We build inspection and process tools for semiconductor wafers, and need a wafer handling robot that turns, rises and reaches to move single wafers between cassettes and stations in clean-room air.
We will take 200 a year, from a turning and milling shop that also cuts and bends sheet; it can't pay for moulds or dies, and two fitters assemble with hand tools.

1. Carry wafers of 50 to 200 mm, and enter cassettes with a pitch down to 4.76 mm.
2. Set a wafer's centre down 400 mm from the robot's axis, at any heading round a full circle.
3. Lift by at least 160 mm, with the lowest wafer plane no more than 110 mm above our deck.
4. Turn on the spot with a 200 mm wafer inside a radius of 180 mm.
5. Bear 3.2 N (0.33 kg) at the wafer's centre at full reach.
6. With a 200 mm wafer, make half a turn, a full lift and a full extension in 1.2 s each, and repeat a position within 0.1 mm.
7. Hang in our deck: opening 247 mm, three M6 threads equally spaced on a 262 mm circle, and a 5 mm pin 134 mm from the centre, 30° from one thread. There is 380 mm free below the deck's surface, besides the room for plug and tube. Mass at most 20 kg.
8. Take drive currents, 24 V, 5 V and all signals from our controller through a 56-way plug of the 516 series, and vacuum of -0.8 bar through a 3 mm tube, both from below. The vacuum must be readable from above. Keep a second vacuum channel ready for later.
9. If power fails, keep the wafer held and the arm at its height. A runaway axis must stop without damage.
10. Bring no dust above the deck, where clean air flows downward, and drain charge from the wafer's support.
11. Run a million transfers between overhauls.

**Design reasoning**

**What the numbers ask for**

The wafer weighs 53 g, so stiffness, reach and clean motion matter more than strength. I estimate 4.1 kg for all that rises. With the 0.33 kg load that is 43 N on the lift. Stretched out, load and arm tilt the shoulder with about 3.4 N m, of which 3.2 N × 0.443 m = 1.4 N m is the load.

**Reaching 400 mm from inside a 180 mm circle**

A straight slide needs at least 320 mm of travel, because the 200 mm wafer and the blade's root must both draw back inside the circle. With a carriage about 35 mm long, the rail fills the 360 mm circle and leaves no room for end stops. It would also lie open under the wafer.

Two equal links fold over each other. The pad sits 186 mm from the wrist, so that the thick root stays 8 mm outside a 200 mm wafer. The links work up to 75° from overlap. Reach then needs links of (400 - 186) / (2 sin 75°) = 111 mm, and the circle allows 180 - 28 = 152 mm. I take 133 mm, which gives 443 mm of reach and a swing of 161 mm.

Belts couple the joints. A still 72-tooth pulley drives 36 teeth at the elbow, and 22 teeth drive 44 at the wrist, so one motor moves the paddle along a straight line.

**Which axis carries which**

If the lift carried the turning axis, that axis's motor would rise on every stroke, and its bearing would have to fit in the column that passes the deck. I put theta outermost. Its 100 × 116 mm four-point bearing sits in the flange, right at the deck. The price is that the lift's motor, brake and wiring turn too.

The lift runs on two 12 mm rails on a spine. Guides round the 64 mm column would take the room of the R drive, whose countershaft stands 54 mm from the axis. The moving group is about 94 mm tall and travels 178 mm in a 281 mm frame. The nut lifts 51 mm to one side of the axis. At rest this and the arm's tilt load the carriages with up to (43 N × 0.051 m + 3.4 N m) / 0.0365 m = 153 N, and at the drive's peak of 200 N with about 710 N; each rail set is rated 2.84 kN.

**Drives**

| Axis | Motor and reduction | Gives | Needs |
|---|---|---|---|
| Theta | 60 W, 27:1 belts | 0.12 × 27 × 0.9 = 2.9 N m | 1.1 N m: 9 rad/s² on about 0.12 kg m², for half a turn in 1.2 s |
| Z | 60 W, 1:1, 5 mm screw | 125 N | 43 N plus acceleration |
| R | 40 W, 21.3:1 belts | 0.058 × 21.3 × 0.9 = 1.1 N m | acceleration only |

A belt lift on a 15-tooth pulley would put 43 N × 7.2 mm = 0.31 N m on a brake. The ball screw brings that down to 43 × 5 / 2π = 34 N mm, and a 0.3 N m spring-applied brake holds it easily. Theta and R carry no weight and have no brake.

The made pulleys have zero-gap grooves, because the encoders sit on the motors and can't see belt play. With 4,000 counts a turn, one count of theta is 0.026 mm at full reach, and one of R at most 0.020 mm.

**Stopping after more than one turn**

A fixed stop and a pin always lose part of the circle. Here the pin pushes a dog on a floating ring, and the dog's finger meets a spring buffer 192° from the middle. Theta works over 190° each way.

The stretched, loaded arm holds ½ × 0.12 × 6.28² = 2.4 J at 360°/s. A 3 N/mm spring with 9 N of preload takes it in about 37 mm. The limit sensors cut the motor first. Urethane buffers end the other two axes.

A runaway needn't keep to 360°/s, though: from one limit to the other, the motor at its peak of 0.2 N m can put in up to 0.2 × 27 × 0.9 × 6.6 rad = 32 J, and the buffer's full 43.5 mm take only 3.2 J. Before release, an overspeed cut-out apart from the axis control, which the model below still lacks, must cut all three motors in time, even when an encoder falls silent; it may cost a change in the buyer's controller.

**Paddle and grip**

The blade is 2 mm thick. Between wafers up to 0.73 mm thick at 4.76 mm pitch it has about 1.0 mm on each side. Over the 108 mm from root to pad it droops 0.3 mm under a 200 mm wafer, but 1.9 mm under 3.2 N.

The pad pulls with 214 mm² × 0.08 N/mm² = 17 N. At a friction of 0.2 that holds 3.4 N sideways. The wafer needs 0.053 × 0.443 × 6.28² = 0.9 N at full speed; a 0.33 kg load would need 5.8 N, so it must turn more slowly, well under 275°/s.

At rest the elbow's tilt of about 1.6 N m puts 180 N on bearings 9 mm apart, and the wrist's 0.7 N m puts 100 N on bearings 7 mm apart. The lift's peak force can raise all these loads 200 / 43 = 4.7 times.

**Air, wires and charge through turning joints**

The elbow turns 300° in all, so a hose through it would twist. Vacuum crosses theta, shoulder, elbow and wrist on their axes through O-ring swivels. Arm air passes the filter before the valve, and vented air comes back through it. The valves are normally open, so the pad keeps its vacuum in a power cut.

Theta's cable lies as a loose flat coil of three turns in an acetal tray. A rolling loop serves the lift and has its own plug pair. Charge leaves through the nickel-plated paddle and conductive bearing grease.

**Pieces and how they are made**

At 200 a year, bar, plate and sheet need no special dies.

| Pieces | Material | Process and what it asks |
|---|---|---|
| Flange, top plate, bottom plate | aluminium 6061-T6 | turned from discs, then milled; bearing seats in one chucking |
| Links, lids, floor, deck, spine | aluminium 6061-T6 | milled from plate; open pockets with round corners |
| Large pulleys | aluminium 6061-T6 | turned from toothed bar; bores true to the teeth |
| Elbow post, pillars, R shaft | stainless 303, shaft 304 | turned |
| Frame posts | free-cutting steel | turned, nickel-plated |
| Paddle; wrist post, stop dog | aluminium 7075-T6 | milled; post turned |
| Cover | steel DC01 | laser-cut, rolled, welded, powder-coated |
| Channel, belt guard | aluminium 5052-H32 | laser-cut, then bent or rolled |
| Coil tray, plungers | acetal | turned |

Motors, bearings, rails, ball screw, belts, brake, valves, sensors and connectors are bought.

**Building and servicing**

The base comes first, with coil, board and theta drive. The turning frame, screw drive and lift go in from above, then top plate, bearing, posts and flange. The arm follows, and the cover slides on from below. Hand tools suffice, with a hand press, a soldering iron and a jig for the column plug.

Six screws at the shoulder level the paddle. Lower belt tension and paddle heading are set from under the closed link. Taking off the cover bares motors, board, valves and filter. For the theta belt or the coil, the base must be let down.

**Check against the brief**

| Need | Verdict |
|---|---|
| 1 Wafers, cassette | to be tested; the blade has 1.0 mm each side, less 0.3 mm droop and the arm's own sag |
| 2 Reach, heading | met; 443 mm for 400, 380° for 360° |
| 3 Lift, wafer plane | met; 178 mm for 160, 98 mm of the 110 allowed |
| 4 Swing | met; 161 mm of 180, with the links drawn back 29° past overlap |
| 5 Load | blade's static strength met, 38 MPa at rest and about 180 MPa at the lift's peak force against a yield of about 500; fatigue at its ramp's sharp foot and the shoulder's M2.5 screws to be worked out; grip to be tested, at reduced turning speed |
| 6 Times | to be tested; about 0.8 s for half a turn and for the lift, 0.9 s for extension from the turning pose |
| 6 Repeatability | to be tested; belt stretch is the unknown |
| 7 Deck | met; 245.2 mm of 247 over the cover's screw heads, 340 mm of 380 deep, screws on 262 mm, pin at 134 mm and 30° |
| 7 Mass | about 17 kg, an estimate; to be weighed |
| 8 Supply | met; 56 ways, at most 4.8 A on 8.5 A contacts, 3 mm push-in fitting; two switches show in the flange, the second channel is plugged |
| 9 Power cut | height met, 0.3 N m of brake against 34 N mm; grip only while the vacuum supply lasts, and the buyer must say whether that outlasts the power; theta and R can be pushed by hand |
| 9 Runaway | not met yet; theta's buffer is sized for 2.4 J with the motor cut, and a runaway can bring up to 32 J; to be tested once that is cured |
| 10 Dust, charge | to be tested; a 0.75 mm gap round the column is the seal, and the arm's belts run above the deck behind gaps of 0.5 to 1 mm |
| 11 Life | not shown; the coil must change first, and the motors' brush life be worked out; then to be tested |

The coil is the weak spot for life. I estimate bends of 12 to 16 mm at its tightest, and they depend on how it is laid. That is 4 to 5 diameters of its 3 mm cables, where moving cable usually needs 7.5 or more. Before release, the bends must be widened or a cable found that is rated for them.

design.py (build123d, millimetres) builds the pieces and their assembly, and ends with product, the parts list, where each made piece names the folder of its shop programs. Its other words: bodies: what moves as one, the first standing still; joins: how the copies of a body hold; joints: a tree, each at 0 in the pose drawn; stops: copies that meet at the end of a range; couples: gears, screws, belts and cables; followers: pushed along until they touch; springs: their two ends; order: each copy with the way it comes from, and how far; show: about six seconds of the product at work; pushed: stays until it is moved on; yearly: how many are made in a year; spec: the ratings, loads, sizes and flows of such a product; drives: what moves each axis; tools: tool points with their payload; unit: two parts of one bought reducer or screw; harnesses: wires and cables with their ends, holds and runs, cut to length. Part 1 of 5:

FILE: design.py
"""Three-axis wafer handling robot: theta carries the lift, the lift carries a belt-coupled two-link arm."""
import math
from collections import namedtuple
from functools import cache

from build123d import *


# ---- Axes. Angles run anticlockwise from +x; a name that ends in _Z is mostly a height over the floor, lift down, else one within its piece.
LINK = 133
HEADING = 279.5  # the paddle's radial line
FOLD = -37.5  # lower link, from the pose in which the links overlap
FOLD_LIMIT, FOLD_STOP, THETA_LIMIT = 75, 78, 190
STROKE, OVERRUN = 178, 1.5
ROTARY_ANGLE = HEADING - 180

# ---- Fits and fasteners
SLIP, PRESS, LEAD = 0.03, 0.05, 0.4  # pilots' play and interference on the diameter; lead-in chamfer
BOND, NIP = 0.08, 0.3  # play of a bonded seat; under its screws a clamp ring stands so far off its housing, so that it bears on the bearing
TIGHT = 0.01  # interference of pressed bearing rings (ISO 286 M7, k6); dowel holes that grip are reamed so much under size
PITCH = {2: 0.4, 2.5: 0.45, 3: 0.5, 4: 0.7, 5: 0.8, 6: 1, 8: 0.75, 10: 1, 12: 1, 20: 1}  # fine from M8
CLEAR = {2: 2.4, 2.5: 2.9, 3: 3.4, 4: 4.5, 6: 6.6}  # ISO 273 medium
COUNTERBORE = {2: 4.2, 2.5: 5, 3: 6, 4: 8, 6: 14}
CAP_HEAD = {2: 3.8, 2.5: 4.5, 3: 5.5, 4: 7}  # ISO 4762
HEX_KEY = {2: 1.5, 2.5: 2, 3: 2.5, 4: 3, 6: 5}
SMALL_KEY = {2: 1.3, 2.5: 1.5, 3: 2, 4: 2.5, 6: 4}
BUTTON_HEAD = {2: (4, 1.6), 3: (5.7, 1.65), 6: (10.5, 3.3)}  # ISO 7045 for M2, else ISO 7380
WASHER = {3: (3.2, 7, 0.5), 4: (4.3, 9, 0.8)}  # ISO 7089
DOWEL = {2: 6, 3: 8, 4: 14, 5: 20}  # ISO 2338 and ISO 8734, diameter: length
DOWEL_PLAY = 0.02  # holes that slip over a pair of dowels are reamed so much over size
Bearing = namedtuple("Bearing", "bore od width flange flange_t", defaults=(0, 0))
B6804, F6804, F6801 = Bearing(20, 32, 7), Bearing(20, 32, 7, 35, 1.5), Bearing(12, 21, 5, 23, 1.1)
F696, B708, MAIN = Bearing(6, 15, 5, 17, 1.2), Bearing(8, 22, 7), Bearing(100, 116, 8)
ABUT_R, OUTER_ABUT_R = 11.75, 14.3  # shoulders for the inner and the outer ring of a 6804
SEAL_R, SEAL_PLAY, GLAND_DEPTH, GLAND_W = 4, 0.08, 0.8, 1.4  # vacuum swivels for 1 mm cord
POST_PILOT_R, POST_PILOT_L, POST_SEAT, POST_SCREW_R = 6, 1.5, 2.7, 10.5  # a post's pilot presses an O-ring into its seat

# ---- Toothed belts: pitch, cord over the pulley, back, tooth height, tip and root width
Belt = namedtuple("Belt", "pitch cord back tooth tip root")
T2, AT3 = Belt(2, 0.27, 0.33, 0.7, 0.65, 1.15), Belt(3, 0.2, 0.6, 1.1, 1.4, 2.35)
NARROW_BELT_W, LOWER_BELT_W, DRIVE_BELT_W, TOOTH_LEAD = 6, 8, 10, 0.8
NARROW_FACE, LOWER_FACE = 7, 8.5  # of the pulleys for the first two
SHOULDER_TEETH, ELBOW_TEETH, POST_TEETH, WRIST_TEETH = 72, 36, 22, 44
ELBOW_PHASE, WRIST_PHASE = 2.95, 4.3  # first groove to the dowels, for whole pitches along each arm belt's straight span
THETA_TEETH, R_TEETH, PINION_TEETH, WHEEL_TEETH = 108, 64, 15, 60
THETA_MOTOR_TEETH, R_MOTOR_TEETH, Z_TEETH = 16, 12, 15
THETA_SPAN, THETA_MOTOR_SPAN = 93.5, 39.5  # centres for belts of 393 and 160
R_SPAN, R_MOTOR_SPAN, Z_SPAN = 54.1, 35.7, 42  # centres for belts of 237, 150 and 129

# ---- Chassis
FLANGE_R, FLANGE_Z, FLANGE_T, FLANGE_EDGE = 142, 340, 16, 1.5
LIP_R, LIP_H, COLUMN_GAP = 105, 3, 0.75
BUSH_CIRCLE_R, BUSH_D, BUSH_BORE, BUSH_SINK = 131, 15.5, 10.2, 6.5
LOCATOR_R, LOCATOR_D = 134, 5
POST_CIRCLE_R, POST_ANGLES, FLANGE_SINK = 113, (26, 154, 229.5, 310.5), 4
POST_D, POST_STUD, POST_FLATS, POST_FLAT_Z = 12, 8, 10, (12, 24)
STOP_SCREW_R, STOP_SCREW_ANGLE = 85, 39.5  # to both sides of +y
PLUG_CIRCLE_R, PLUG_ANGLES, PLUG_HEAD_D, PLUG_D = 71, (218, 322), 19, 16
PANEL_ANGLE, PANEL_RADII, PANEL_SIDE, PANEL_CORNER, PANEL_T = 257.7, (72, 115.3), 21.3, 9, 1.5
PANEL_SCREW = (87.5, 38.3)
SWITCH_R, SWITCH_SPLAY = 95, 12.5
WINDOW, WINDOW_X, BUTTON_SLOT, BUTTON_X, BUTTON_PITCH = (16, 27.5), -4.2, (27, 5), 9.5, 8.5
BEZEL, BEZEL_H, SWITCH_BODY, SWITCH_H = 30, 5, 27, 20
COVER_R, COVER_Z = 121, 16
COVER_T, COVER_SEAM, COVER_PLAY = 1.5, 0.4, 0.5
SPIGOT_R, COVER_TOP_Z = COVER_R - COVER_T - COVER_PLAY / 2, FLANGE_Z - COVER_PLAY
VENTS, VENT_D, VENT_Z = 14, 12, 58.5
SEAM_ANGLE = 90 + 180 / VENTS  # at the back, between two vents
COVER_SCREW_Z, COVER_SCREW_ANGLES = 20, (30, 150, 270)
FOOT_Z = 4
BASE_R, BASE_WELL_R, BASE_FLOOR, BASE_H, FOOT_SCREW_R = 108, 103, 8, 24, 114
# Theta's spring buffers. A stop block's x points from theta's axis through its screw, and its y along its bore.
BUFFER_R, BUFFER_Z, BUFFER_BORE, BUFFER_FLOOR, BUFFER_STROKE, BUFFER_SLOT = 87, 321.5, 14, 60, 43.5, (8, 2)
STOP_BLOCK_XS, STOP_BLOCK_YS, STOP_BLOCK_H, STOP_PAD_YS, STOP_DOWEL = (-7, 8.5), (-31, 64), 22, (-20, 7), (1, -16)
PLUNGER_D, PLUNGER_HEAD, PLUNGER_STEM_D, PLUNGER_NOSE, PLUNGER_ROUND = 13.7, 10, 9, (8, 4), 3.5
SPRING_D, SPRING_WIRE, SPRING_COILS, SPRING_FREE, SPRING_FITTED = 13, 1.6, 15, 78, 75  # 3 N/mm
DOG_RADII, DOG_H, DOG_HALF, DOG_SCREW = (73, 78.5), 18, 7, (75.7, 4)
DOG_RELIEF, DOG_RELIEF_H = 2.5, 9.5  # the R motor's belt passes here with the lift at its top
FINGER_R, FINGER_W, FINGER_T = 92, 6, 5
STOP_RING_Z, STOP_RING_T, STOP_RING_R, STOP_LEDGE_R = 336.6, 2.5, 79, 72
STOP_PIN_D, STOP_PIN_Z, STOP_PIN_DEPTH, STOP_PIN_ANGLE = 5, 330, 14.5, 270 - ROTARY_ANGLE
VANE_R, VANE_ANGLE, VANE_HALF, RING_SENSOR_R, RING_SENSOR_ANGLE = 92, -98, 4, 87, 18.5
SENSOR_POCKET, SENSOR_POCKET_X, FLANGE_CLIP_R, FLANGE_CLIP_ANGLES = (29, 16, 9.5), 2.5, 103, (318, 352)
OUTER_CLAMP, OUTER_CLAMP_T, OUTER_HEEL_R, OUTER_SCREW_R, OUTER_SCREW_START = (55.5, 69), 5, 66.5, 63.5, 60
INNER_CLAMP, INNER_CLAMP_T, INNER_SCREW_R = (40, 52.4), 3, 45
THETA_FOOT_R, TRAY_Z, STEADY_Z, THETA_SEAL_Z, THETA_PORT_ANGLE = 20, 15, 19, 31, 305
TRAY_R, TRAY_BORE_R, TRAY_FLOOR, TRAY_WALL, TRAY_H, TRAY_SCREW_R = 71, 11.8, 3, 2, 9.5, 16.2
TRAY_GATE, TRAY_TIE_ANGLE, COIL_RADII, COIL_Z = (232, 268), 272, (26, 63), 22
TIE_HOLE_D, TIE_SPAN, FEED_CLIP_AT, FEED_CLIP_ANGLE, FEED_CLIP_RISE = 3, 7, (-33, -71), 290, 10
CHANNEL_ANGLE, CHANNEL_X, CHANNEL_W, CHANNEL_DEPTH, CHANNEL_T = HEADING + 12.5, 82, 24, 14, 1.5
CHANNEL_TAB, CHANNEL_SIDES, CHANNEL_TIES, FORK_TIE_Z, CHANNEL_SCREW = 18, (95, 245), (105, 235), 56, (12, 6)
THETA_SENSOR_Z, THETA_SENSOR_Y, WING_ANGLE, WING_H, WING_END = 76, 5, 22.5, 24, 6
BOARD_ANGLE, BOARD_RADII, BOARD_SPREAD, BOARD_Z, BOARD_T = 192, (76, 116), 33, 29, 1.6
BOARD_SCREW_R, BOARD_SCREW_ANGLE = 111.5, 21
SOCKET_X, SOCKET_PANEL_Z, SOCKET_PANEL_T, SOCKET_POST_Y, SOCKET_PANEL_CORNERS = 85, 16, 3, 39.5, ((12, 33), (4.5, 44))
# 56-way rack-and-panel socket of the 516 series, with a nut for the plug's jackscrew and a polarising guide at each end
SOCKET_BODY, SOCKET_FLANGE, SOCKET_EAR, SOCKET_GUIDE_D, SOCKET_OPENING = (17.5, 52), (19.5, 67, 4), (6.35, 30), 5, (24, 71)
MANIFOLD_ANGLE, MANIFOLD_X, MANIFOLD = 345, 85, (22, 64, 23)
GALLERY_X, GALLERY_Z, LOW_GALLERY_Z, VALVE_YS, INLET_Y, OUTLET_Y = 4.5, 14, 5, (2.5, 13), 8, 23
FILTER_X, FILTER_Y, FILTER_DEPTH = 3, -11, 13
VALVE, VALVE_EAR, VALVE_SCREW = (22, 10, 24), 4, (8.5, 2.5)

# ---- Theta drive
THETA_DRIVE_ANGLE, THETA_MOTOR_WAY, THETA_MOTOR_TURN = 104, 95, 22.5
BRACKET_RADII, BRACKET_ANGLES, BRACKET_FOOT_R, BRACKET_Z = (78, 115.5), (-27, 46), 104, 39
BRACKET_SCREWS = ((111, -24), (111, 43))  # radius, angle
MOTOR_PLATE_RADII, MOTOR_PLATE_ANGLES, MOTOR_PLATE_POSTS = (77, 117), (-21, 40), ((97, -16.5), (84, 35.5), (110, 36))
GUARD_T, GUARD_ANGLES, GUARD_ZS, GUARD_SCREW_ANGLES = 1, (-20, 40), (41, 65.5), (-14, 30)
GEAR_PLATE_T, MOTOR_PLATE_Z, MOTOR_PLATE_T, ADJUST = 12, 66, 5, 2
PINION_H, WHEEL_H, PINION_SET_Z, WHEEL_SET_Z, SHAFT_FLAT, FLAT_L = 14, 12, 6.5, 6.5, 0.5, 8
Motor = namedtuple("Motor", "d length shaft_d shaft_l screw screw_r screws first sockets")
BIG_MOTOR, SMALL_MOTOR = Motor(35, 70, 6, 19, 3, 13, 4, 0, 0), Motor(26, 57, 4, 16, 2.5, 10.2, 2, 90, 90)
MOTOR_PILOT_D, ENCODER_L = 13, 10

# ---- Rotary unit and Z drive
ROTARY_R, ROTARY_T, FLOOR_Z, TOP_PLATE_Z = 72, 8, 37, 326
FRAME_Z = FLOOR_Z + ROTARY_T
FRAME_H = TOP_PLATE_Z - FRAME_Z
DRUM_R, DRUM_Z, THETA_TEETH_Z, THETA_PILOT_R, THETA_SCREW_R = 20.8, 18.5, 26, 10, 38
COIL_TIE_ANGLE, PULLEY_WINDOW, FLOOR_WINDOW, CABLE_WINDOW_W = 180, (206, 280), (235, 305), 10
SPINE_X, SPINE_T, SPINE_W, SPINE_LAND, SPINE_SCREW_Y, SPINE_DOWEL_Y = -53, 10, 72, 1.5, 22, 31
SPINE_WINDOWS, SPINE_WINDOW_W = ((70, 21), (138, 44), (253, 44)), 20  # height and length; the outer two lead to the Z sensors' plugs
TIE_BAR_X, TIE_BAR, TIE_BAR_SCREWS, REFLECTOR_Y = 62, (6, 24), (5, 19), 4
RAIL_Y, RAIL_Z, RAIL_L, RAIL_W, RAIL_H, RAIL_PITCH, RAIL_HOLES, RAIL_SINK = 23, 177, 262, 12, 8, 25, 10, 4.5  # size 12 miniature rail
CARRIAGE_H, CARRIAGE_W, CARRIAGE_L, CARRIAGE_GRID, CARRIAGE_ZS = 13, 27, 34.7, (15, 20), (68.5, 105)
SCREW_AT, SCREW_D, SCREW_LEAD, Z_MOTOR_WAY = (-8, 51), 12, 5, -12.5
NUT_D, NUT_L, NUT_FLANGE, NUT_SCREW_R = 24, 30, (40, 30, 8), 16
SUPPORT_Z, SUPPORT_H, SUPPORT_R, CAP_T, CAP_SCREW_R, CAP_BORE_R = 85, 16, 18.5, 3, 14.5, 9
PILLARS, PILLAR_D, PILLAR_SEAT = ((-35, 50), (15, 60), (10, 28)), 8, 1.5  # black, and 9 mm or more from the theta sensors, which see 7
BRAKE_D, BRAKE_H, BRAKE_SCREW_R, Z_PULLEY_Z = 40, 20, 17, 71
# At full speed and peak force the lift squeezes a bumper by 2.1 mm; it has 4.5 mm before metal meets.
BUMPER, SMALL_BUMPER, BUMPER_Y, TOP_BUMPER_AT, NUT_ROOM = (12, 15), (10, 10), 3, (-31, 38), 3.5
FLOOR_EARTH, SWIVEL_EARTH = (-15, 15), (-10, -13)
SENSOR, SENSOR_EAR, SENSOR_HOLE_X = (20, 8, 7), 2, 7.5
REFLECTOR, REFLECTOR_HOLE_X = (18, 7, 1), 6
Z_SENSOR_Y, Z_SENSOR_Z, SPINE_CLIP_Y, SPINE_CLIP_ZS = 3.5, 100, -5, (55, 109, 170, 224)
Z_TRIP, R_TRIP = 0.5, 1  # a reflector's edge reaches its limit sensor so many mm or degrees past the end of the range
CLIP_W, CLIP_T, CLIP_REACH, SMALL_CLIP_D, COIL_CLIP_D, CLIP_D = 7, 1, 8, 2.5, 7, 8
LOOP_YS, LOOP_HEAD_Z, LIFT_PLUG, FLOOR_CLIP = (-47.5, 28.5), 182, (58.5, 11, 122), (29, 350)

# ---- Lift and R drive
BACK_X, BACK_T, BACK_W, BACK_Z, BACK_NOTCH_W, BACK_DOWEL_Y = SPINE_X + CARRIAGE_H, 8, 74, 52, 20, 8
BACK_WINDOW, BACK_WINDOW_Z = (24, 15), 77
DECK_Z, DECK_RECESS, R_MOTOR_RECESS, R_MOTOR_SINK = 121, 2, 5, 3
DECK_OUTLINE = ((-39.5, -43), (-26, -66), (29, -66), (39, -54), (44, -12), (44, 8.5), (13, 33), (13, 66), (-26, 66), (-39.5, 43))
R_COUNTER_ANGLE, R_MOTOR_WAY = 255, 8
QUILL_R, QUILL_THROW, QUILL_COLLAR_R, QUILL_COLLAR_T, QUILL_FLATS = 11, 0.5, 14, 2, 24
COLUMN_R, COLUMN_BORE_R, COLUMN_SEAT_R, COLUMN_SEAT, COLUMN_SCREW_R = 32, 25, 25.5, 10, 28.75
COLUMN_Z = DECK_Z + GEAR_PLATE_T - DECK_RECESS
SHAFT_Z, SHAFT_TOP_Z, SHAFT_BORE_R, SHAFT_NOSE_R, SHAFT_SEAL_Z, SHAFT_THREAD_Z = 90, 386, 5, 8, 93, 101
R_PULLEY_Z, R_SET_Z, R_SET_ANGLES = 108, 114, (90, 180)
R_PIN_D, R_PIN_R, R_PIN_DEPTH, R_SLOT_W, R_BUFFER, R_BUFFER_R, R_BUFFER_ANGLE = 4, 21.75, 7.5, 6, (10, 6), 23.75, FOLD_STOP + 17
SWIVEL_Z, SWIVEL_T, SWIVEL_BORE, SWIVEL_POSTS = 84, 12, 7, ((38, -8), (-25, 27))
SWIVEL_OUTLINE = ((-30.5, -20), (36.5, -20), (36.5, -48), (44, -48), (44, 15), (8, 15), (-21, 33), (-30.5, 33))
R_SENSOR_R = 24

# ---- Arm
RING_R, RING_Z, RING_T = 42, 362, 5.5
HUB_Z, HUB_R, HUB_PILOT, HUB_PORT_Z, HUB_SET_Z = 365, 15, (4, 1.5), 391.5, 376
SHOULDER_R, SHOULDER_GAP, SHOULDER_SCREW_R, SLEEVE_Z, UPPER_BELT_Z = 23.5, 1, 19.6, 378, 425
LOWER_Z, LOWER_H, LOWER_LID_T, LOWER_R, LOWER_STRAIGHT, NOSE_R, NOSE_BLEND = 368, 29, 6, 42.5, 101, 27.5, 12
LOWER_WALL, UPPER_WALL, ARM_FLOOR = 6, 4, 4
SEAM_X, LAP, SEAM_GAP, EDGE = 95, 2, 0.1, 0.25
LOWER_SCREW_R, LOWER_SCREW_XS = 39.5, (0, 57)
HUB_SCREW_R, HUB_SCREW_ANGLES = 10.6, (74, 180, 286)
JACK_SCREWS = ((12.6, 49), (10.2, 102.5), (10.6, 150))  # radius and angle, to both sides
ELBOW_SCREW = (118, 34.5)
ELBOW_DOWEL, ELBOW_BOSS_R, ELBOW_BOSS_H, LABYRINTH, LABYRINTH_H = (106, 37.5), 20, 10, (23.5, 25), 2.5
ELBOW_FOOT_R, ELBOW_FOOT_H, ELBOW_POST_TOP_Z, SLEEVE_SCREW_R, SLEEVE_PILOT = 20, 5.5, 429.5, 7.5, 2
HEADING_TRIM, HEAD_SLOT = 9, (6.2, 1.8)  # the elbow post turns so far each way, over half a tooth of its pulley
HEAD_R, HEAD_TOP_Z, HEAD_SCREW_R, ARM_PORT_Z, ELBOW_SEAL_ZS = 11, 420, 17, 415.5, (412.2, 418.7)
PORT_RELIEF, PORT_RELIEF_W, SEAL_LEAD, SEAL_SLOPE, CROSS_HOLE_D = 0.4, 2, 0.6, 2.5, 1.6  # an O-ring meets only slopes of 1 in 2.5
POST_PULLEY_Z, POST_PULLEY_BORE, POST_FLAT_ANGLE, ELBOW_STEM_R = 420.5, 6, 270, 5
UPPER_Z, UPPER_H, UPPER_LID_T, UPPER_R = 408.5, 22, 3.5, 28
ELBOW_DISC_T, WRIST_DISC_T, DISC_R = 2, 4, 27.5
UPPER_SCREW_R, UPPER_SCREW_XS = 25.2, (11, 61, 111)
WRIST_Z, WRIST_NECK_R, WRIST_STACK, WRIST_ABUT_R, WRIST_SEAL_Z, PADDLE_SCREW_R = 419.5, 18.5, 12, 7.3, 439, 15.2
IDLER_D, IDLER_FLANGE_D, IDLER_H, IDLER_BORE, IDLER_RACE_W = 20, 22, 10, 8, 6  # the least that an AT3 belt is bent backward on
IDLER_ABUT_R, ECCENTRIC, IDLER_BOSS_R = 5.2, 1.5, 3.6
SLIDE_FOOT, SLIDE_TRAVEL, SLIDE_RIB = (20, 12, 3), (-1.5, 6.5), (3, 14, 2.5)
LOWER_IDLER, UPPER_IDLER = (72, 18.4), (36, 11.2)  # they stretch belts of 435 and 369 to 60 and 40 N
PADDLE_Z, ROOT_T, ROOT_R, ROOT_HALF, ROOT_STRAIGHT, ROOT_END = 436, 6.5, 28.5, 25.5, 39, 78
BLADE_W, BLADE_T, BLADE_END, BLADE_CORNER = 19.5, 2, 196, 7
PAD_X, PAD_D, PAD_DEPTH, PAD_LAND_R, PAD_LAND_W, PAD_LAND_ARC, PAD_PORT_D = 186, 17.5, 0.3, 5.5, 1.2, 48, 1.5
DUCT_X, DUCT_W, DUCT_DEPTH, STRIP_W, STRIP_SEAT, STRIP_T = 10, 4, 1.1, 8, 0.6, 0.5  # the seat holds the strip and its bond line
WRIST_CAP_T, WRIST_CAP_END, WRIST_CAP_SCREW_Y, WRIST_CAP_LAND = 7, 62, 24.5, 0.3
CAP_SEAL_X, CAP_SEAL_RADII, CAP_SEAL_DEPTH = 3.8, (8, 10.1), 1.15
LOWER_LID_Z = LOWER_Z + LOWER_H
LOWER_TOP_Z = LOWER_LID_Z + LOWER_LID_T
UPPER_LID_Z = UPPER_Z + UPPER_H
LOWER_BELT_Z = SLEEVE_Z + LOWER_FACE / 2

LOW = (Align.CENTER, Align.CENTER, Align.MIN)
HIGH = (Align.CENTER, Align.CENTER, Align.MAX)
FLIP = Rot(180, 0, 0)


# ---- Places
def polar(r, angle):
    return r * math.cos(math.radians(angle)), r * math.sin(math.radians(angle))


def circle_of(r, count, start=0):
    return [polar(r, start + 360 * k / count) for k in range(count)]


def both_sides(x, y):
    return [(x, y), (x, -y)]


def level(z, turn=0):
    return Location((0, 0, z), (0, 0, turn))


def up(points, z, frame=Location()):
    return [frame * Pos(x, y, z) for x, y in points]


def down(points, z, frame=Location()):
    return [place * FLIP for place in up(points, z, frame)]


def sideways(x, y, z, angle):
    """A place whose z axis points level, along the angle, and whose x axis points down."""
    return Pos(x, y, z) * Rot(0, 0, angle) * Rot(0, 90, 0)


def radial(r, angle, z):
    return sideways(*polar(r, angle), z, angle)


# ---- Holes. Each place is a hole's mouth, with z pointing out of the metal.
Holes = namedtuple("Holes", "kind places d depth through size length head sink", defaults=(0, 0, 0, 0))


def drilled(d, places, depth, through=True):
    return Holes("drilled", places, d, depth, through)


def clearance(m, places, depth, sink=0):
    return Holes("drilled", places, CLEAR[m], depth, True, head=COUNTERBORE[m] if sink else 0, sink=sink)


def countersunk(m, places, depth):
    return Holes("countersunk", places, CLEAR[m], depth, True, head=2.24 * m)  # ISO 10642


def tapped(m, places, length, depth=None, through=False):
    core = round(m - PITCH[m], 2)
    return Holes("tapped", places, core, depth or (length if through else length + 3 * PITCH[m]), through, m, length)


def reamed(d, places, length, through=False):
    return Holes("reamed", places, round(d - 0.2, 1), length if through else length + 0.8, through, d, length)


def bored(d, places, depth, through=False):
    return Holes("bored", places, d, depth, through, head=d + 2 * LEAD)


def recessed(d, places, depth):
    return Holes("recessed", places, d, depth, False)


def hole_shape(h):
    r = h.d / 2
    if h.size:
        wall = [(h.size / 2, 0), (h.size / 2, -h.length)] + ([(r, -h.length), (r, -h.depth)] if h.depth > h.length else [])
    elif h.sink:
        wall = [(h.head / 2, 0), (h.head / 2, -h.sink), (r, -h.sink), (r, -h.depth)]
    elif h.head:
        wall = [(h.head / 2, 0), (r, r - h.head / 2), (r, -h.depth)]
    else:
        wall = [(r, 0), (r, -h.depth)]
    point = 0 if h.through or h.kind in ("bored", "recessed") else 0.3 * h.d
    return Solid.revolve(section([(0, 0.02), (wall[0][0], 0.02), *wall, (0, -h.depth - point)]).face(), 360, Axis.Z)


def drill(holes):
    """Cuts each pattern of holes from the part that is being built."""
    for pattern in holes.values():
        shape = hole_shape(pattern)
        add([shape.moved(place) for place in pattern.places], mode=Mode.SUBTRACT)


# ---- Sketches
def section(profile):
    """Half section of a turned piece from corners (r, z); a third number chamfers that corner, or rounds it if negative."""
    with BuildSketch(Plane.XZ) as half:
        with BuildLine():
            Polyline([corner[:2] for corner in profile], close=True)
        make_face()
        for r, z, size in (corner for corner in profile if len(corner) == 3):
            vertex = half.vertices().sort_by_distance((r, z, 0))[0]
            chamfer(vertex, size) if size > 0 else fillet(vertex, -size)
    return half.sketch


def ring_profile(inner, outer, height, edge=LEAD):
    return [(inner, 0, edge), (outer, 0, edge), (outer, height, edge), (inner, height, edge)]


def gland(r, z, width=GLAND_W):
    """Corners of an O-ring groove in a journal that runs in a bore of radius r."""
    return [(r - SEAL_PLAY, z - width / 2), (r - GLAND_DEPTH, z - width / 2), (r - GLAND_DEPTH, z + width / 2), (r - SEAL_PLAY, z + width / 2)]


def sector(radii, angles, corner, z=0):
    with BuildSketch(Plane.XY.offset(z)) as shape:
        with BuildLine():
            inner, outer = [CenterArc((0, 0), r, angles[0], angles[1] - angles[0]) for r in radii]
            Line(inner @ 0, outer @ 0)
            Line(inner @ 1, outer @ 1)
        make_face()
        if corner:
            fillet(shape.vertices(), corner)
    return shape.sketch


def arc_slot(r, angles, width, z=0):
    with BuildSketch(Plane.XY.offset(z)) as shape:
        add(sector((r - width / 2, r + width / 2), angles, 0))
        with Locations([polar(r, a) for a in angles]):
            Circle(width / 2)
    return shape.sketch


def rounded_polygon(corners, radius):
    with BuildSketch() as shape:
        Polygon(*corners, align=None)
        fillet(shape.vertices(), radius)
    return shape.sketch


def hexagon(across, z=0):
    with BuildSketch(Plane.XY.offset(z)) as shape:
        RegularPolygon(across / 2, 6, major_radius=False)
    return shape.sketch


def flat_on(r, angle, z):
    """The middle of a flat that is milled on a round, for a set screw or a fitting's gasket."""
    return radial(r - SHAFT_FLAT, angle, z)


def turned(profile, holes={}, flats=()):
    with BuildPart() as piece:
        revolve(section(profile), Axis.Z)
        for flat in flats:
            with Locations(flat):
                Box(FLAT_L, 2 * FLAT_L, 2 * SHAFT_FLAT, align=LOW, mode=Mode.SUBTRACT)
        drill(holes)
    return piece.part


# ---- Pulley teeth
def pitch_r(belt, teeth):
    return teeth * belt.pitch / (2 * math.pi)


def tip_r(belt, teeth):
    return round(pitch_r(belt, teeth) - belt.cord, 2)


def groove(belt, teeth, turn=0, over=0):
    """Corners of a zero-gap groove: the belt's tooth, bent round the pulley, bears on both flanks and on the floor."""
    tip, mouth = tip_r(belt, teeth), belt.root + (belt.root - belt.tip) * over / belt.tooth
    corners = ((-mouth, tip + over), (-belt.tip, tip - belt.tooth), (belt.tip, tip - belt.tooth), (mouth, tip + over))
    return [polar(r, turn + math.degrees(width / 2 / pitch_r(belt, teeth))) for width, r in corners]


def grooves(belt, teeth, z=0, phase=0):
    with BuildSketch(Plane.XY.offset(z)) as gaps:
        with PolarLocations(0, teeth, phase):
            Polygon(*groove(belt, teeth, over=0.2)[::-1], align=None)
    return gaps.sketch


# ---- Frames of the assemblies
ROTARY = level(0, ROTARY_ANGLE)
LOWER = level(0, HEADING - 90 + FOLD)
ELBOW = LOWER * Pos(LINK, 0)
UPPER = ELBOW * level(0, 180 - 2 * FOLD)
WRIST = UPPER * Pos(LINK, 0)
HAND = WRIST * level(0, FOLD - 90)
THETA_DRIVE, BOARD, PANEL = level(0, THETA_DRIVE_ANGLE), level(0, BOARD_ANGLE), level(0, PANEL_ANGLE)
CHANNEL = level(0, CHANNEL_ANGLE) * Pos(CHANNEL_X, 0)
VALVES = level(0, MANIFOLD_ANGLE) * Pos(MANIFOLD_X, 0)
SOCKET = BOARD * Pos(SOCKET_X, 0)
# Frames within those: a motor's screws and sockets are counted from its x axis
SWITCHES = [level(0, a) * Pos(SWITCH_R, 0) for a in (-SWITCH_SPLAY, SWITCH_SPLAY)]
THETA_COUNTER = Pos(THETA_SPAN, 0) * level(0, 180)
THETA_MOTOR = Pos(THETA_SPAN, 0) * level(0, THETA_MOTOR_WAY) * Pos(THETA_MOTOR_SPAN, 0) * level(0, THETA_MOTOR_TURN)
Z_SCREW = Pos(*SCREW_AT)
Z_MOTOR = Z_SCREW * level(0, Z_MOTOR_WAY) * Pos(Z_SPAN, 0)
R_COUNTER = Pos(*polar(R_SPAN, R_COUNTER_ANGLE)) * level(0, 270)
QUILL = Pos(*polar(R_SPAN, R_COUNTER_ANGLE)) * level(0, R_COUNTER_ANGLE + 90) * Pos(-QUILL_THROW, 0)
R_MOTOR = Pos(*polar(R_SPAN, R_COUNTER_ANGLE)) * level(0, R_MOTOR_WAY) * Pos(R_MOTOR_SPAN, 0)
RAILS = [sideways(SPINE_X, y, RAIL_Z, 0) for y in (-RAIL_Y, RAIL_Y)]
CARRIAGES = [sideways(SPINE_X, y, z, 0) for y in (-RAIL_Y, RAIL_Y) for z in CARRIAGE_ZS]
WING = Pos(-CHANNEL_X, 0) * level(0, -WING_ANGLE) * Pos(CHANNEL_X, 0)
THETA_SENSORS = [WING * sideways(0, 0, THETA_SENSOR_Z, 180), sideways(0, THETA_SENSOR_Y, THETA_SENSOR_Z, 180)]
RING_SENSORS = [level(FLANGE_Z + SENSOR_POCKET[2], 90 + VANE_ANGLE + s * RING_SENSOR_ANGLE) * Pos(RING_SENSOR_R, 0) * FLIP for s in (-1, 1)]
Z_LEAD, R_LEAD = REFLECTOR[0] / 2 + Z_TRIP, round(math.degrees(math.asin(REFLECTOR[0] / 2 / R_SENSOR_R))) + R_TRIP
Z_SENSORS = [sideways(SPINE_X + SPINE_LAND, Z_SENSOR_Y, z, 0) for z in (Z_SENSOR_Z - Z_LEAD, Z_SENSOR_Z + STROKE + Z_LEAD)]
R_SENSORS = [level(SWIVEL_Z + SWIVEL_T, 270 + s * (FOLD_LIMIT + R_LEAD)) * Pos(R_SENSOR_R, 0) * level(0, -90 * s) for s in (-1, 1)]
THETA_REFLECTOR = sideways(TIE_BAR_X + TIE_BAR[0], REFLECTOR_Y, THETA_SENSOR_Z, 0)
Z_REFLECTOR = sideways(BACK_X, Z_SENSOR_Y, Z_SENSOR_Z, 180)
R_REFLECTOR = Pos(-R_SENSOR_R, 0) * level(0, 90) * FLIP
SPINE_CLIPS = [sideways(SPINE_X + SPINE_LAND, SPINE_CLIP_Y, z, 0) * level(0, 90) for z in SPINE_CLIP_ZS]
TIE_BAR_CLIP = sideways(TIE_BAR_X, LOOP_YS[1], LOOP_HEAD_Z, 180) * level(0, 90)
LOOP_CLIP = sideways(SWIVEL_OUTLINE[3][0], LOOP_YS[0], SWIVEL_Z + SWIVEL_T / 2, 0) * level(0, 90)
COIL_CLIP = level(FRAME_Z, FLOOR_CLIP[1]) * Pos(FLOOR_CLIP[0], 0)
FEED_CLIP = Pos(*FEED_CLIP_AT) * level(BASE_FLOOR + FEED_CLIP_RISE, FEED_CLIP_ANGLE)
FLANGE_CLIPS = [level(FLANGE_Z - LIP_H, a) * Pos(FLANGE_CLIP_R, 0) * FLIP for a in FLANGE_CLIP_ANGLES]

# ---- Patterns that two pieces share
POSTS = [polar(POST_CIRCLE_R, a) for a in POST_ANGLES]
STOP_SCREWS = [polar(STOP_SCREW_R, 90 + s * STOP_SCREW_ANGLE) for s in (-1, 1)]
STOP_BLOCKS = [level(BUFFER_Z, 90 + s * STOP_SCREW_ANGLE) * Pos(BUFFER_R, 0) * Rot(90 - 90 * s, 0, 0) for s in (-1, 1)]  # the first is the second turned over
STOP_DOWELS = [tuple(p.position)[:2] for block in STOP_BLOCKS for p in up([STOP_DOWEL], 0, block)]
DOG_SCREWS = both_sides(*DOG_SCREW)
OUTER_SCREWS, INNER_SCREWS = circle_of(OUTER_SCREW_R, 4, OUTER_SCREW_START), circle_of(INNER_SCREW_R, 6)
FOOT_SCREWS, TRAY_SCREWS = circle_of(FOOT_SCREW_R, 6), circle_of(TRAY_SCREW_R, 3, THETA_PORT_ANGLE + 60)
THETA_POST_SCREWS = circle_of(TRAY_SCREW_R, 3, THETA_PORT_ANGLE + 30)
SOCKET_POSTS, BOARD_POSTS = both_sides(0, SOCKET_POST_Y), both_sides(*polar(BOARD_SCREW_R, BOARD_SCREW_ANGLE))
SOCKET_SCREWS = [p for s in (-1, 1) for p in both_sides(s * SOCKET_EAR[0], SOCKET_EAR[1])]
MANIFOLD_SCREWS, INLET, CHANNEL_SCREWS = both_sides(-GALLERY_X, OUTLET_Y), [(-GALLERY_X, INLET_Y)], both_sides(*CHANNEL_SCREW)
VALVE_SCREWS = [VALVE_SCREW, (-VALVE_SCREW[0], -VALVE_SCREW[1])]
HOLD_DOWNS, PLATE_POSTS = [polar(*p) for p in BRACKET_SCREWS], [polar(*p) for p in MOTOR_PLATE_POSTS]
THETA_SCREWS, THETA_DOWEL = circle_of(THETA_SCREW_R, 4, 45), [polar(THETA_SCREW_R, 20)]
SPINE_SCREWS = [(SPINE_X - SPINE_T / 2, y) for y in (-SPINE_SCREW_Y, 0, SPINE_SCREW_Y)]
SPINE_DOWELS = both_sides(SPINE_X - SPINE_T / 2, SPINE_DOWEL_Y)
TIE_SCREWS = [(TIE_BAR_X + TIE_BAR[0] / 2, y) for y in TIE_BAR_SCREWS]
RAIL_SCREWS = [((k - (RAIL_HOLES - 1) / 2) * RAIL_PITCH, 0) for k in range(RAIL_HOLES)]
CARRIAGE_SCREWS = [(s * CARRIAGE_GRID[0] / 2, t * CARRIAGE_GRID[1] / 2) for s in (-1, 1) for t in (-1, 1)]
DECK_SCREWS = [(BACK_X + BACK_T / 2, y) for y in (-RAIL_Y, 0, RAIL_Y)]
DECK_DOWELS = both_sides(BACK_X + BACK_T / 2, BACK_DOWEL_Y)
NUT_SCREWS, CAP_SCREWS, BRAKE_SCREWS = circle_of(NUT_SCREW_R, 4, 45), circle_of(CAP_SCREW_R, 3, 60), circle_of(BRAKE_SCREW_R, 3, 90)
COLUMN_SCREWS, SHOULDER_SCREWS = circle_of(COLUMN_SCREW_R, 6, 30), circle_of(SHOULDER_SCREW_R, 4)
SENSOR_SCREWS, REFLECTOR_SCREWS, CLIP_SCREW = circle_of(SENSOR_HOLE_X, 2), circle_of(REFLECTOR_HOLE_X, 2), [(CLIP_REACH, 0)]
FEED_POST = up(CLIP_SCREW, -FEED_CLIP_RISE, FEED_CLIP)
HUB_SCREWS = [polar(HUB_SCREW_R, a) for a in HUB_SCREW_ANGLES]
LOWER_SCREWS = [(-LOWER_SCREW_R, 0)] + [p for x in LOWER_SCREW_XS for p in both_sides(x, LOWER_SCREW_R)]
UPPER_SCREWS = [(-UPPER_SCREW_R, 0), (LINK + UPPER_SCREW_R, 0)] + [p for x in UPPER_SCREW_XS for p in both_sides(x, UPPER_SCREW_R)]
ELBOW_POST_SCREWS, SLEEVE_SCREWS, HEAD_SCREWS = circle_of(POST_SCREW_R, 3), circle_of(SLEEVE_SCREW_R, 4, 45), circle_of(HEAD_SCREW_R, 4, 45)
SHOULDER_DOWEL, SLEEVE_DOWEL, HEAD_DOWEL = [polar(SHOULDER_SCREW_R, 45)], [(-SLEEVE_SCREW_R, 0)], [(-HEAD_SCREW_R, 0)]
R_BUFFERS = [polar(R_BUFFER_R, 90 + s * R_BUFFER_ANGLE) for s in (-1, 1)]
PADDLE_SCREWS = [polar(PADDLE_SCREW_R, a) for a in (62, 118, 242, 298)]
PADDLE_DOWELS = [polar(PADDLE_SCREW_R, a) for a in (90, 262)]  # uneven, so that the paddle fits one way only


def motor_screws(motor):
    return circle_of(motor.screw_r, motor.screws, motor.first)


def under(frames, points, base):
    """The holes under parts that stand in these frames, in a piece whose origin lies at the height base."""
    return [place for frame in frames for place in up(points, 0, level(-base) * frame)]


# ======== Chassis ========
FLANGE_PROFILE = [
    (MAIN.od / 2, NIP, LEAD), (OUTER_HEEL_R, NIP), (OUTER_HEEL_R, 0),
    (LIP_R, 0), (LIP_R, -LIP_H, LEAD), (SPIGOT_R, -LIP_H, 0.3), (SPIGOT_R, 0), (FLANGE_R, 0, 0.5),
    (FLANGE_R, FLANGE_T, -FLANGE_EDGE), (COLUMN_R + COLUMN_GAP, FLANGE_T, LEAD), (COLUMN_R + COLUMN_GAP, MAIN.width + INNER_CLAMP_T + 1),
    (OUTER_CLAMP[0], MAIN.width + INNER_CLAMP_T + 1), (OUTER_CLAMP[0], MAIN.width), (MAIN.od / 2, MAIN.width)]
FLANGE_HOLES = {
    "posts": clearance(6, up(POSTS, FLANGE_T), FLANGE_T + LIP_H, FLANGE_SINK),
    "stop blocks": clearance(6, up(STOP_SCREWS, FLANGE_T), FLANGE_T, FLANGE_SINK),
    "stop dowels": reamed(3, down(STOP_DOWELS, 0), 4.5),
    "bushes": bored(BUSH_D, up(circle_of(BUSH_CIRCLE_R, 3, 60), FLANGE_T), FLANGE_T, True),
    "jacking": tapped(6, up(circle_of(BUSH_CIRCLE_R, 3), FLANGE_T), FLANGE_T, through=True),
    "locator": reamed(LOCATOR_D, up([(0, -LOCATOR_R)], FLANGE_T), FLANGE_T, True),
    "access": drilled(PLUG_D, up([polar(PLUG_CIRCLE_R, a) for a in PLUG_ANGLES], FLANGE_T), FLANGE_T),
    "panel": tapped(2, up(both_sides(*PANEL_SCREW), FLANGE_T - PANEL_T, PANEL), 5.5),
    "clamp ring": tapped(4, down(OUTER_SCREWS, NIP), 8.5),
    "ring sensors": tapped(2, under(RING_SENSORS, SENSOR_SCREWS, FLANGE_Z), 3.7, 4.4),
    "clips": tapped(3, under(FLANGE_CLIPS, CLIP_SCREW, FLANGE_Z), 6),
    "channel": tapped(3, down(CHANNEL_SCREWS, 0, CHANNEL), 6)}


def panel_outline(z, grow=0):
    apex, reach = -(PANEL_SIDE + grow) / math.sin(math.radians(SWITCH_SPLAY)), 2 * FLANGE_R
    x, y = polar(reach, SWITCH_SPLAY)
    with BuildSketch(Plane.XY.offset(z)) as outline:
        add(sector((PANEL_RADII[0] - grow, PANEL_RADII[1] + grow), (-60, 60), 0))
        Polygon((apex, 0), (apex + x, -y), (apex + x, y), align=None, mode=Mode.INTERSECT)
        fillet(outline.vertices().filter_by(lambda v: abs(v.Y) > 1), PANEL_CORNER + grow)
    return outline.sketch


def sensor_pockets():
    with BuildSketch() as pockets:
        with Locations(under(RING_SENSORS, [(SENSOR_POCKET_X, 0)], FLANGE_Z + SENSOR_POCKET[2])):
            RectangleRounded(*SENSOR_POCKET[:2], 3.2)
    return pockets.sketch


def make_flange(holes=FLANGE_HOLES):
    with BuildPart() as flange:
        revolve(section(FLANGE_PROFILE), Axis.Z)
        extrude(PANEL * panel_outline(FLANGE_T - PANEL_T, 0.2), PANEL_T, dir=(0, 0, 1), mode=Mode.SUBTRACT)
        for side, corner, depth in ((BEZEL, 2.2, PANEL_T + BEZEL_H), (SWITCH_BODY, 3.2, FLANGE_T + LIP_H)):  # the switches' seats
            with BuildSketch(Plane.XY.offset(FLANGE_T)):
                with Locations([PANEL * switch for switch in SWITCHES]):
                    RectangleRounded(side + 0.3, side + 0.3, corner)
            extrude(amount=-depth, mode=Mode.SUBTRACT)
        extrude(sensor_pockets(), SENSOR_POCKET[2], dir=(0, 0, 1), mode=Mode.SUBTRACT)
        drill(holes)
    return flange.part


BUSH_PROFILE = [(CLEAR[6] / 2, 0), ((BUSH_D + PRESS) / 2, 0, 0.6), ((BUSH_D + PRESS) / 2, FLANGE_T, 0.2), (BUSH_BORE / 2, FLANGE_T, 0.2),
                (BUSH_BORE / 2, FLANGE_T - BUSH_SINK), (CLEAR[6] / 2, FLANGE_T - BUSH_SINK)]  # for an ISO 4762 M6 screw


def make_mounting_bush():
    return turned(BUSH_PROFILE)


PANEL_HOLES = {"screws": clearance(2, up(both_sides(*PANEL_SCREW), PANEL_T), PANEL_T)}


def make_sensor_panel():
    with BuildPart() as panel:
        extrude(panel_outline(0), PANEL_T, dir=(0, 0, 1))
        with BuildSketch():
            with Locations([switch * Pos(WINDOW_X, 0) for switch in SWITCHES]):
                RectangleRounded(*WINDOW, 2)
            with Locations([switch * Pos(BUTTON_X, 0) for switch in SWITCHES]):
                SlotOverall(*BUTTON_SLOT, rotation=90)
        extrude(amount=PANEL_T, mode=Mode.SUBTRACT)
        drill(PANEL_HOLES)
    return panel.part


VENT_ANGLES = [270 + 360 * k / VENTS for k in range(VENTS)]


def make_cover():
    with BuildPart() as cover:
        with BuildSketch():
            Circle(COVER_R)
            Circle(COVER_R - COVER_T, mode=Mode.SUBTRACT)
            with Locations(level(0, SEAM_ANGLE) * Pos(COVER_R, 0)):  # the butt weld, dressed flush, is drawn as the gap that it fills
                Rectangle(4 * COVER_T, COVER_SEAM, mode=Mode.SUBTRACT)
        extrude(amount=COVER_TOP_Z - COVER_Z)
        for d, angles, z in ((VENT_D, VENT_ANGLES, VENT_Z), (CLEAR[2], COVER_SCREW_ANGLES, COVER_SCREW_Z)):
            with Locations([radial(COVER_R, a, z - COVER_Z) for a in angles]):
                Cylinder(d / 2, 4 * COVER_T, mode=Mode.SUBTRACT)
    return cover.part


BASE_PROFILE = [(0, 0), (BASE_R, 0, 1), (BASE_R, COVER_Z), (SPIGOT_R, COVER_Z, LEAD), (SPIGOT_R, BASE_H, 0.3), (BASE_WELL_R, BASE_H, LEAD),
                (BASE_WELL_R, BASE_FLOOR), (0, BASE_FLOOR)]
BASE_HOLES = {
    "post seat": bored(2 * POST_PILOT_R, up([(0, 0)], BASE_FLOOR), POST_SEAT),
    "posts": tapped(6, up(POSTS, BASE_H), BASE_H - COVER_Z, through=True),
    "foot ring": tapped(3, up(FOOT_SCREWS, BASE_H), BASE_H - COVER_Z, through=True),
    "theta bracket": tapped(4, up(HOLD_DOWNS, BASE_H, THETA_DRIVE), BASE_H - COVER_Z, through=True),
    "board": tapped(3, up(BOARD_POSTS, BASE_H, BOARD), BASE_H - COVER_Z, through=True),
    "floor": tapped(3, up(SOCKET_POSTS, BASE_FLOOR, SOCKET) + up(CHANNEL_SCREWS, BASE_FLOOR, CHANNEL) + FEED_POST, BASE_FLOOR, through=True),
    "theta post": clearance(3, down(THETA_POST_SCREWS, 0), BASE_FLOOR, 3.7),
    "manifold": clearance(3, down(MANIFOLD_SCREWS, 0, VALVES), BASE_FLOOR, 3.7),
    "inlet": drilled(12, down(INLET, 0, VALVES), BASE_FLOOR),
    "cover": tapped(2, [radial(SPIGOT_R, a, COVER_SCREW_Z) for a in COVER_SCREW_ANGLES], 5.5)}


def make_bottom_plate(holes=BASE_HOLES):
    with BuildPart() as plate:
        revolve(section(BASE_PROFILE), Axis.Z)
        with BuildSketch():  # way in for the controller's plug
            with Locations(SOCKET):
                RectangleRounded(*SOCKET_OPENING, 5.5)
        extrude(amount=BASE_FLOOR, mode=Mode.SUBTRACT)
        drill(holes)
    return plate.part


FOOT_PROFILE = ring_profile(BASE_R + 0.1, COVER_R, COVER_Z - FOOT_Z)
FOOT_HOLES = {"screws": clearance(3, down(FOOT_SCREWS, 0), COVER_Z - FOOT_Z, 6)}


def make_foot_ring(holes=FOOT_HOLES):
    return turned(FOOT_PROFILE, holes)


POST_L = FLANGE_Z - LIP_H - BASE_H
POST_PROFILE = [(0, -POST_STUD), (3, -POST_STUD, 0.7), (3, -2), (2.3, -2), (2.3, 0), (POST_D / 2, 0, LEAD), (POST_D / 2, POST_L, LEAD), (0, POST_L)]
POST_HOLES = {"flange": tapped(6, up([(0, 0)], POST_L), 12)}

def make_frame_post(holes=POST_HOLES):
    with BuildPart() as post:
        revolve(section(POST_PROFILE), Axis.Z)
        with Locations(up(both_sides(0, (POST_FLATS + POST_D) / 2), POST_FLAT_Z[0])):  # spanner flats
            Box(POST_D, POST_D, POST_FLAT_Z[1] - POST_FLAT_Z[0], align=LOW, mode=Mode.SUBTRACT)
        drill(holes)
    return post.part


STOP_LEDGE_H = STOP_RING_Z - FLANGE_Z + OUTER_CLAMP_T
OUTER_CLAMP_PROFILE = [(OUTER_CLAMP[0], 0, LEAD), (STOP_LEDGE_R, 0, 0.3), (STOP_LEDGE_R, STOP_LEDGE_H, 0.3), (OUTER_CLAMP[1], STOP_LEDGE_H),
                       (OUTER_CLAMP[1], OUTER_CLAMP_T, LEAD), (OUTER_CLAMP[0], OUTER_CLAMP_T, LEAD)]
OUTER_CLAMP_HOLES = {"screws": countersunk(4, down(OUTER_SCREWS, 0), OUTER_CLAMP_T)}


# Its toe lies on the bearing and its heel on the flange, with the screws (2 N m) between: it can't dish, and its ledge leaves the stop ring 0.9 of play.
def make_outer_clamp_ring(holes=OUTER_CLAMP_HOLES):
    return turned(OUTER_CLAMP_PROFILE, holes)


def along_buffer(y):
    return sideways(0, y, 0, 90)


def both_faces(point, z):
    return up([point], z) + down([point], -z)


SPRING_Y, STOP_PAD_Z = BUFFER_FLOOR - SPRING_FITTED, FLANGE_Z - BUFFER_Z
PLUNGER_Y = SPRING_Y - PLUNGER_HEAD - PLUNGER_NOSE[1]
STOP_BLOCK_HOLES = {
    "bore": recessed(BUFFER_BORE, [along_buffer(STOP_BLOCK_YS[0]) * FLIP], BUFFER_FLOOR - STOP_BLOCK_YS[0]),
    "screw": tapped(6, both_faces((STOP_SCREW_R - BUFFER_R, 0), STOP_PAD_Z), STOP_PAD_Z - BUFFER_SLOT[0] / 2 - 0.5, through=True),
    "dowel": reamed(3 - TIGHT, both_faces(STOP_DOWEL, STOP_PAD_Z), 4),
    "keepers": tapped(3, both_faces((0, SPRING_Y - PLUNGER_HEAD - 3 / 2), STOP_BLOCK_H / 2), (STOP_BLOCK_H - BUFFER_BORE) / 2 + 0.5, through=True)}


def make_stop_block(holes=STOP_BLOCK_HOLES):
    width, length = STOP_BLOCK_XS[1] - STOP_BLOCK_XS[0], STOP_BLOCK_YS[1] - STOP_BLOCK_YS[0]
    with BuildPart() as block:
        with BuildSketch(Plane.YZ.offset(STOP_BLOCK_XS[0])) as side:  # a pad holds it off the flange, so that the ring's vane passes over it
            for (start, finish), height in ((STOP_BLOCK_YS, STOP_BLOCK_H), (STOP_PAD_YS, 2 * STOP_PAD_Z)):
                with Locations((start, 0)):
                    Rectangle(finish - start, height, align=(Align.MIN, Align.CENTER))
            fillet(side.vertices().filter_by(lambda v: STOP_BLOCK_YS[0] + 1 < v.X < STOP_BLOCK_YS[1] - 1 and abs(v.Y) < STOP_PAD_Z - 1), 3.2)
        extrude(amount=width)
        with BuildSketch(Plane.YZ.offset(STOP_BLOCK_XS[0])):  # way of the dog's finger
            with Locations((STOP_BLOCK_YS[0], 0)):
                Rectangle(length, BUFFER_SLOT[0], align=(Align.MIN, Align.CENTER))
        extrude(amount=BUFFER_SLOT[1], mode=Mode.SUBTRACT)
        drill(holes)
    return block.part


PLUNGER_L, PLUNGER_SEAT = BUFFER_FLOOR - BUFFER_STROKE - PLUNGER_Y, SPRING_Y - PLUNGER_Y
PLUNGER_PROFILE = [(0, 0), (PLUNGER_NOSE[0] / 2, 0, -PLUNGER_ROUND), (PLUNGER_NOSE[0] / 2, PLUNGER_NOSE[1]), (PLUNGER_D / 2, PLUNGER_NOSE[1], 0.3),
                   (PLUNGER_D / 2, PLUNGER_SEAT, 0.3), (PLUNGER_STEM_D / 2, PLUNGER_SEAT), (PLUNGER_STEM_D / 2, PLUNGER_L, 0.6), (0, PLUNGER_L)]


def make_plunger():  # rests on two screw tips; its stem guides the spring, and bottoms before that is solid
    return turned(PLUNGER_PROFILE)


def make_buffer_spring():
    with BuildPart() as spring:
        Cylinder(SPRING_D / 2, SPRING_FITTED, align=LOW)
        Hole(SPRING_D / 2 - SPRING_WIRE)
    return spring.part


STOP_RING_HOLES = {"dog": countersunk(2.5, up(DOG_SCREWS, STOP_RING_T), STOP_RING_T)}


def make_stop_ring(holes=STOP_RING_HOLES):  # floats on the outer clamp ring, so that theta passes one turn
    with BuildPart() as ring:
        with BuildSketch() as plan:
            Circle(STOP_RING_R)
            add(sector((STOP_LEDGE_R, VANE_R), (VANE_ANGLE - VANE_HALF, VANE_ANGLE + VANE_HALF), 0))
            fillet(plan.vertices().filter_by(lambda v: v.Y < -STOP_LEDGE_R), 1.5)
            Circle(OUTER_CLAMP[1] + 0.25, mode=Mode.SUBTRACT)
        extrude(amount=STOP_RING_T)
        drill(holes)
    return ring.part


DOG_HOLES = {"ring": tapped(2.5, up(DOG_SCREWS, DOG_H), 6.3, 7)}


def make_stop_dog(holes=DOG_HOLES):  # the rotary unit's pin lies flat on its flank and takes it along, until its finger pushes a plunger in
    flank = [(x, x * math.tan(math.radians(DOG_HALF)) - STOP_PIN_D / 2 / math.cos(math.radians(DOG_HALF))) for x in DOG_RADII]
    with BuildPart() as dog:
        extrude(rounded_polygon([(x, -y) for x, y in flank] + flank[::-1], 0.5), DOG_H)
        with Locations((DOG_RADII[1], 0)):
            Box(FINGER_R - DOG_RADII[1], FINGER_W, FINGER_T, align=(Align.MIN, Align.CENTER, Align.MIN))
        fillet(dog.edges().filter_by(Axis.Z).sort_by_distance((DOG_RADII[1], 0, 0))[:2], 2.2)
        with BuildSketch(Plane.XZ), Locations((DOG_RADII[0], 0)):
            Rectangle(DOG_RELIEF, DOG_RELIEF_H, align=Align.MIN)
        extrude(amount=flank[1][1], both=True, mode=Mode.SUBTRACT)
        drill(holes)
    return dog.part


POST_PILOT = [(0, -POST_PILOT_L), (POST_PILOT_R - SLIP / 2, -POST_PILOT_L, 0.3), (POST_PILOT_R - SLIP / 2, 0)]
THETA_POST_H = THETA_SEAL_Z + 3 - BASE_FLOOR
THETA_POST_PROFILE = [
    (1.5, -POST_PILOT_L), *POST_PILOT[1:], (THETA_FOOT_R, 0, LEAD), (THETA_FOOT_R, TRAY_Z - BASE_FLOOR, LEAD), (ABUT_R, TRAY_Z - BASE_FLOOR),
    (ABUT_R, DRUM_Z - BASE_FLOOR, 0.3), (B6804.bore / 2, DRUM_Z - BASE_FLOOR), (B6804.bore / 2, STEADY_Z + B6804.width - BASE_FLOOR, LEAD),
    (SEAL_R - SEAL_PLAY, STEADY_Z + B6804.width - BASE_FLOOR), *gland(SEAL_R, THETA_SEAL_Z - BASE_FLOOR), (SEAL_R - SEAL_PLAY, THETA_POST_H, LEAD), (1.5, THETA_POST_H)]
THETA_POST_HOLES = {
    "screws": tapped(3, up(TRAY_SCREWS + THETA_POST_SCREWS, TRAY_Z - BASE_FLOOR, level(0, -THETA_PORT_ANGLE)), TRAY_Z - BASE_FLOOR, through=True),
    "port": tapped(3, [flat_on(THETA_FOOT_R, 0, (TRAY_Z - BASE_FLOOR) / 2)], 4, THETA_FOOT_R - SHAFT_FLAT)}


def make_theta_post(holes=THETA_POST_HOLES):  # the journal on which theta's steady bearing floats, and its vacuum swivel
    return turned(THETA_POST_PROFILE, holes, THETA_POST_HOLES["port"].places)


def tie_holes(r, angle):
    return [polar(r + s * TIE_SPAN / 2, angle) for s in (-1, 1)]


TRAY_PROFILE = [(TRAY_BORE_R, 0), (TRAY_R, 0, LEAD), (TRAY_R, TRAY_H, LEAD), (TRAY_R - TRAY_WALL, TRAY_H, LEAD), (TRAY_R - TRAY_WALL, TRAY_FLOOR), (TRAY_BORE_R, TRAY_FLOOR)]
TRAY_HOLES = {
    "screws": countersunk(3, up(TRAY_SCREWS, TRAY_FLOOR), TRAY_FLOOR),
    "cable tie": drilled(TIE_HOLE_D, up(tie_holes(COIL_RADII[1], TRAY_TIE_ANGLE), TRAY_FLOOR), TRAY_FLOOR)}


def make_coil_tray(holes=TRAY_HOLES):  # the theta coil glides on it
    with BuildPart() as tray:
        revolve(section(TRAY_PROFILE), Axis.Z)
        extrude(sector((TRAY_R - 2 * TRAY_WALL, TRAY_R + TRAY_WALL), TRAY_GATE, 0, TRAY_FLOOR), TRAY_H, dir=(0, 0, 1), mode=Mode.SUBTRACT)
        drill(holes)
    return tray.part


CHANNEL_H = FLANGE_Z - BASE_FLOOR
CHANNEL_WEB = CHANNEL_W - 4 * CHANNEL_T  # flat between the sides' bends, whose inner radius is one thickness
WING_STRAIGHT = (CHANNEL_X - CHANNEL_T) * math.tan(math.radians(WING_ANGLE / 2))  # from its bend to the web's middle, and to its sensor
CHANNEL_HOLES = {
    "foot": clearance(3, up(CHANNEL_SCREWS, CHANNEL_T), CHANNEL_T),
    "head": clearance(3, down(CHANNEL_SCREWS, CHANNEL_H - CHANNEL_T), CHANNEL_T),
    "ties": drilled(TIE_HOLE_D, [sideways(0, s * TIE_SPAN / 2, z - BASE_FLOOR, 180) for z in CHANNEL_TIES for s in (-1, 1)]
                    + [sideways(0, 0, FORK_TIE_Z + s * TIE_SPAN / 2 - BASE_FLOOR, 180) for s in (-1, 1)], CHANNEL_T),
    "sensors": clearance(2, under(THETA_SENSORS, SENSOR_SCREWS, BASE_FLOOR), CHANNEL_T)}


def bent_u(plane, width, depth):
    """Section of a sheet bent to a U that opens toward +x."""
    with BuildSketch(plane) as shape:
        with Locations((depth, 0)):
            RectangleRounded(2 * depth, width, 2 * CHANNEL_T)
            RectangleRounded(2 * (depth - CHANNEL_T), width - 2 * CHANNEL_T, CHANNEL_T, mode=Mode.SUBTRACT)
            Rectangle(depth, width, align=(Align.MIN, Align.CENTER), mode=Mode.SUBTRACT)
    return shape.sketch


def make_cable_channel():
    with BuildPart() as channel:
        extrude(bent_u(Plane.XZ.shift_origin((0, 0, CHANNEL_H / 2)), CHANNEL_H, CHANNEL_TAB), CHANNEL_WEB / 2, both=True)
        extrude(bent_u(Plane.XY.offset(CHANNEL_SIDES[0] - BASE_FLOOR), CHANNEL_W, CHANNEL_DEPTH), CHANNEL_SIDES[1] - CHANNEL_SIDES[0])
        with BuildSketch(Plane.XY.offset(THETA_SENSOR_Z - BASE_FLOOR)):  # a wing, bent so that its sensor faces the axis too
            Rectangle(CHANNEL_T, WING_STRAIGHT, align=(Align.MIN, Align.MAX))
            with Locations((-CHANNEL_T, -WING_STRAIGHT)):
                add(sector((CHANNEL_T, 2 * CHANNEL_T), (-WING_ANGLE, 0), 0))
            with Locations(WING * Pos(0, WING_STRAIGHT)):
                Rectangle(CHANNEL_T, WING_STRAIGHT + WING_END, align=(Align.MIN, Align.MAX))
        extrude(amount=WING_H / 2, both=True)
        drill(CHANNEL_HOLES)
    return channel.part


SOCKET_PANEL_HOLES = {
    "posts": clearance(3, down(SOCKET_POSTS, 0), SOCKET_PANEL_T),
    "socket": clearance(3, down(SOCKET_SCREWS, 0), SOCKET_PANEL_T)}
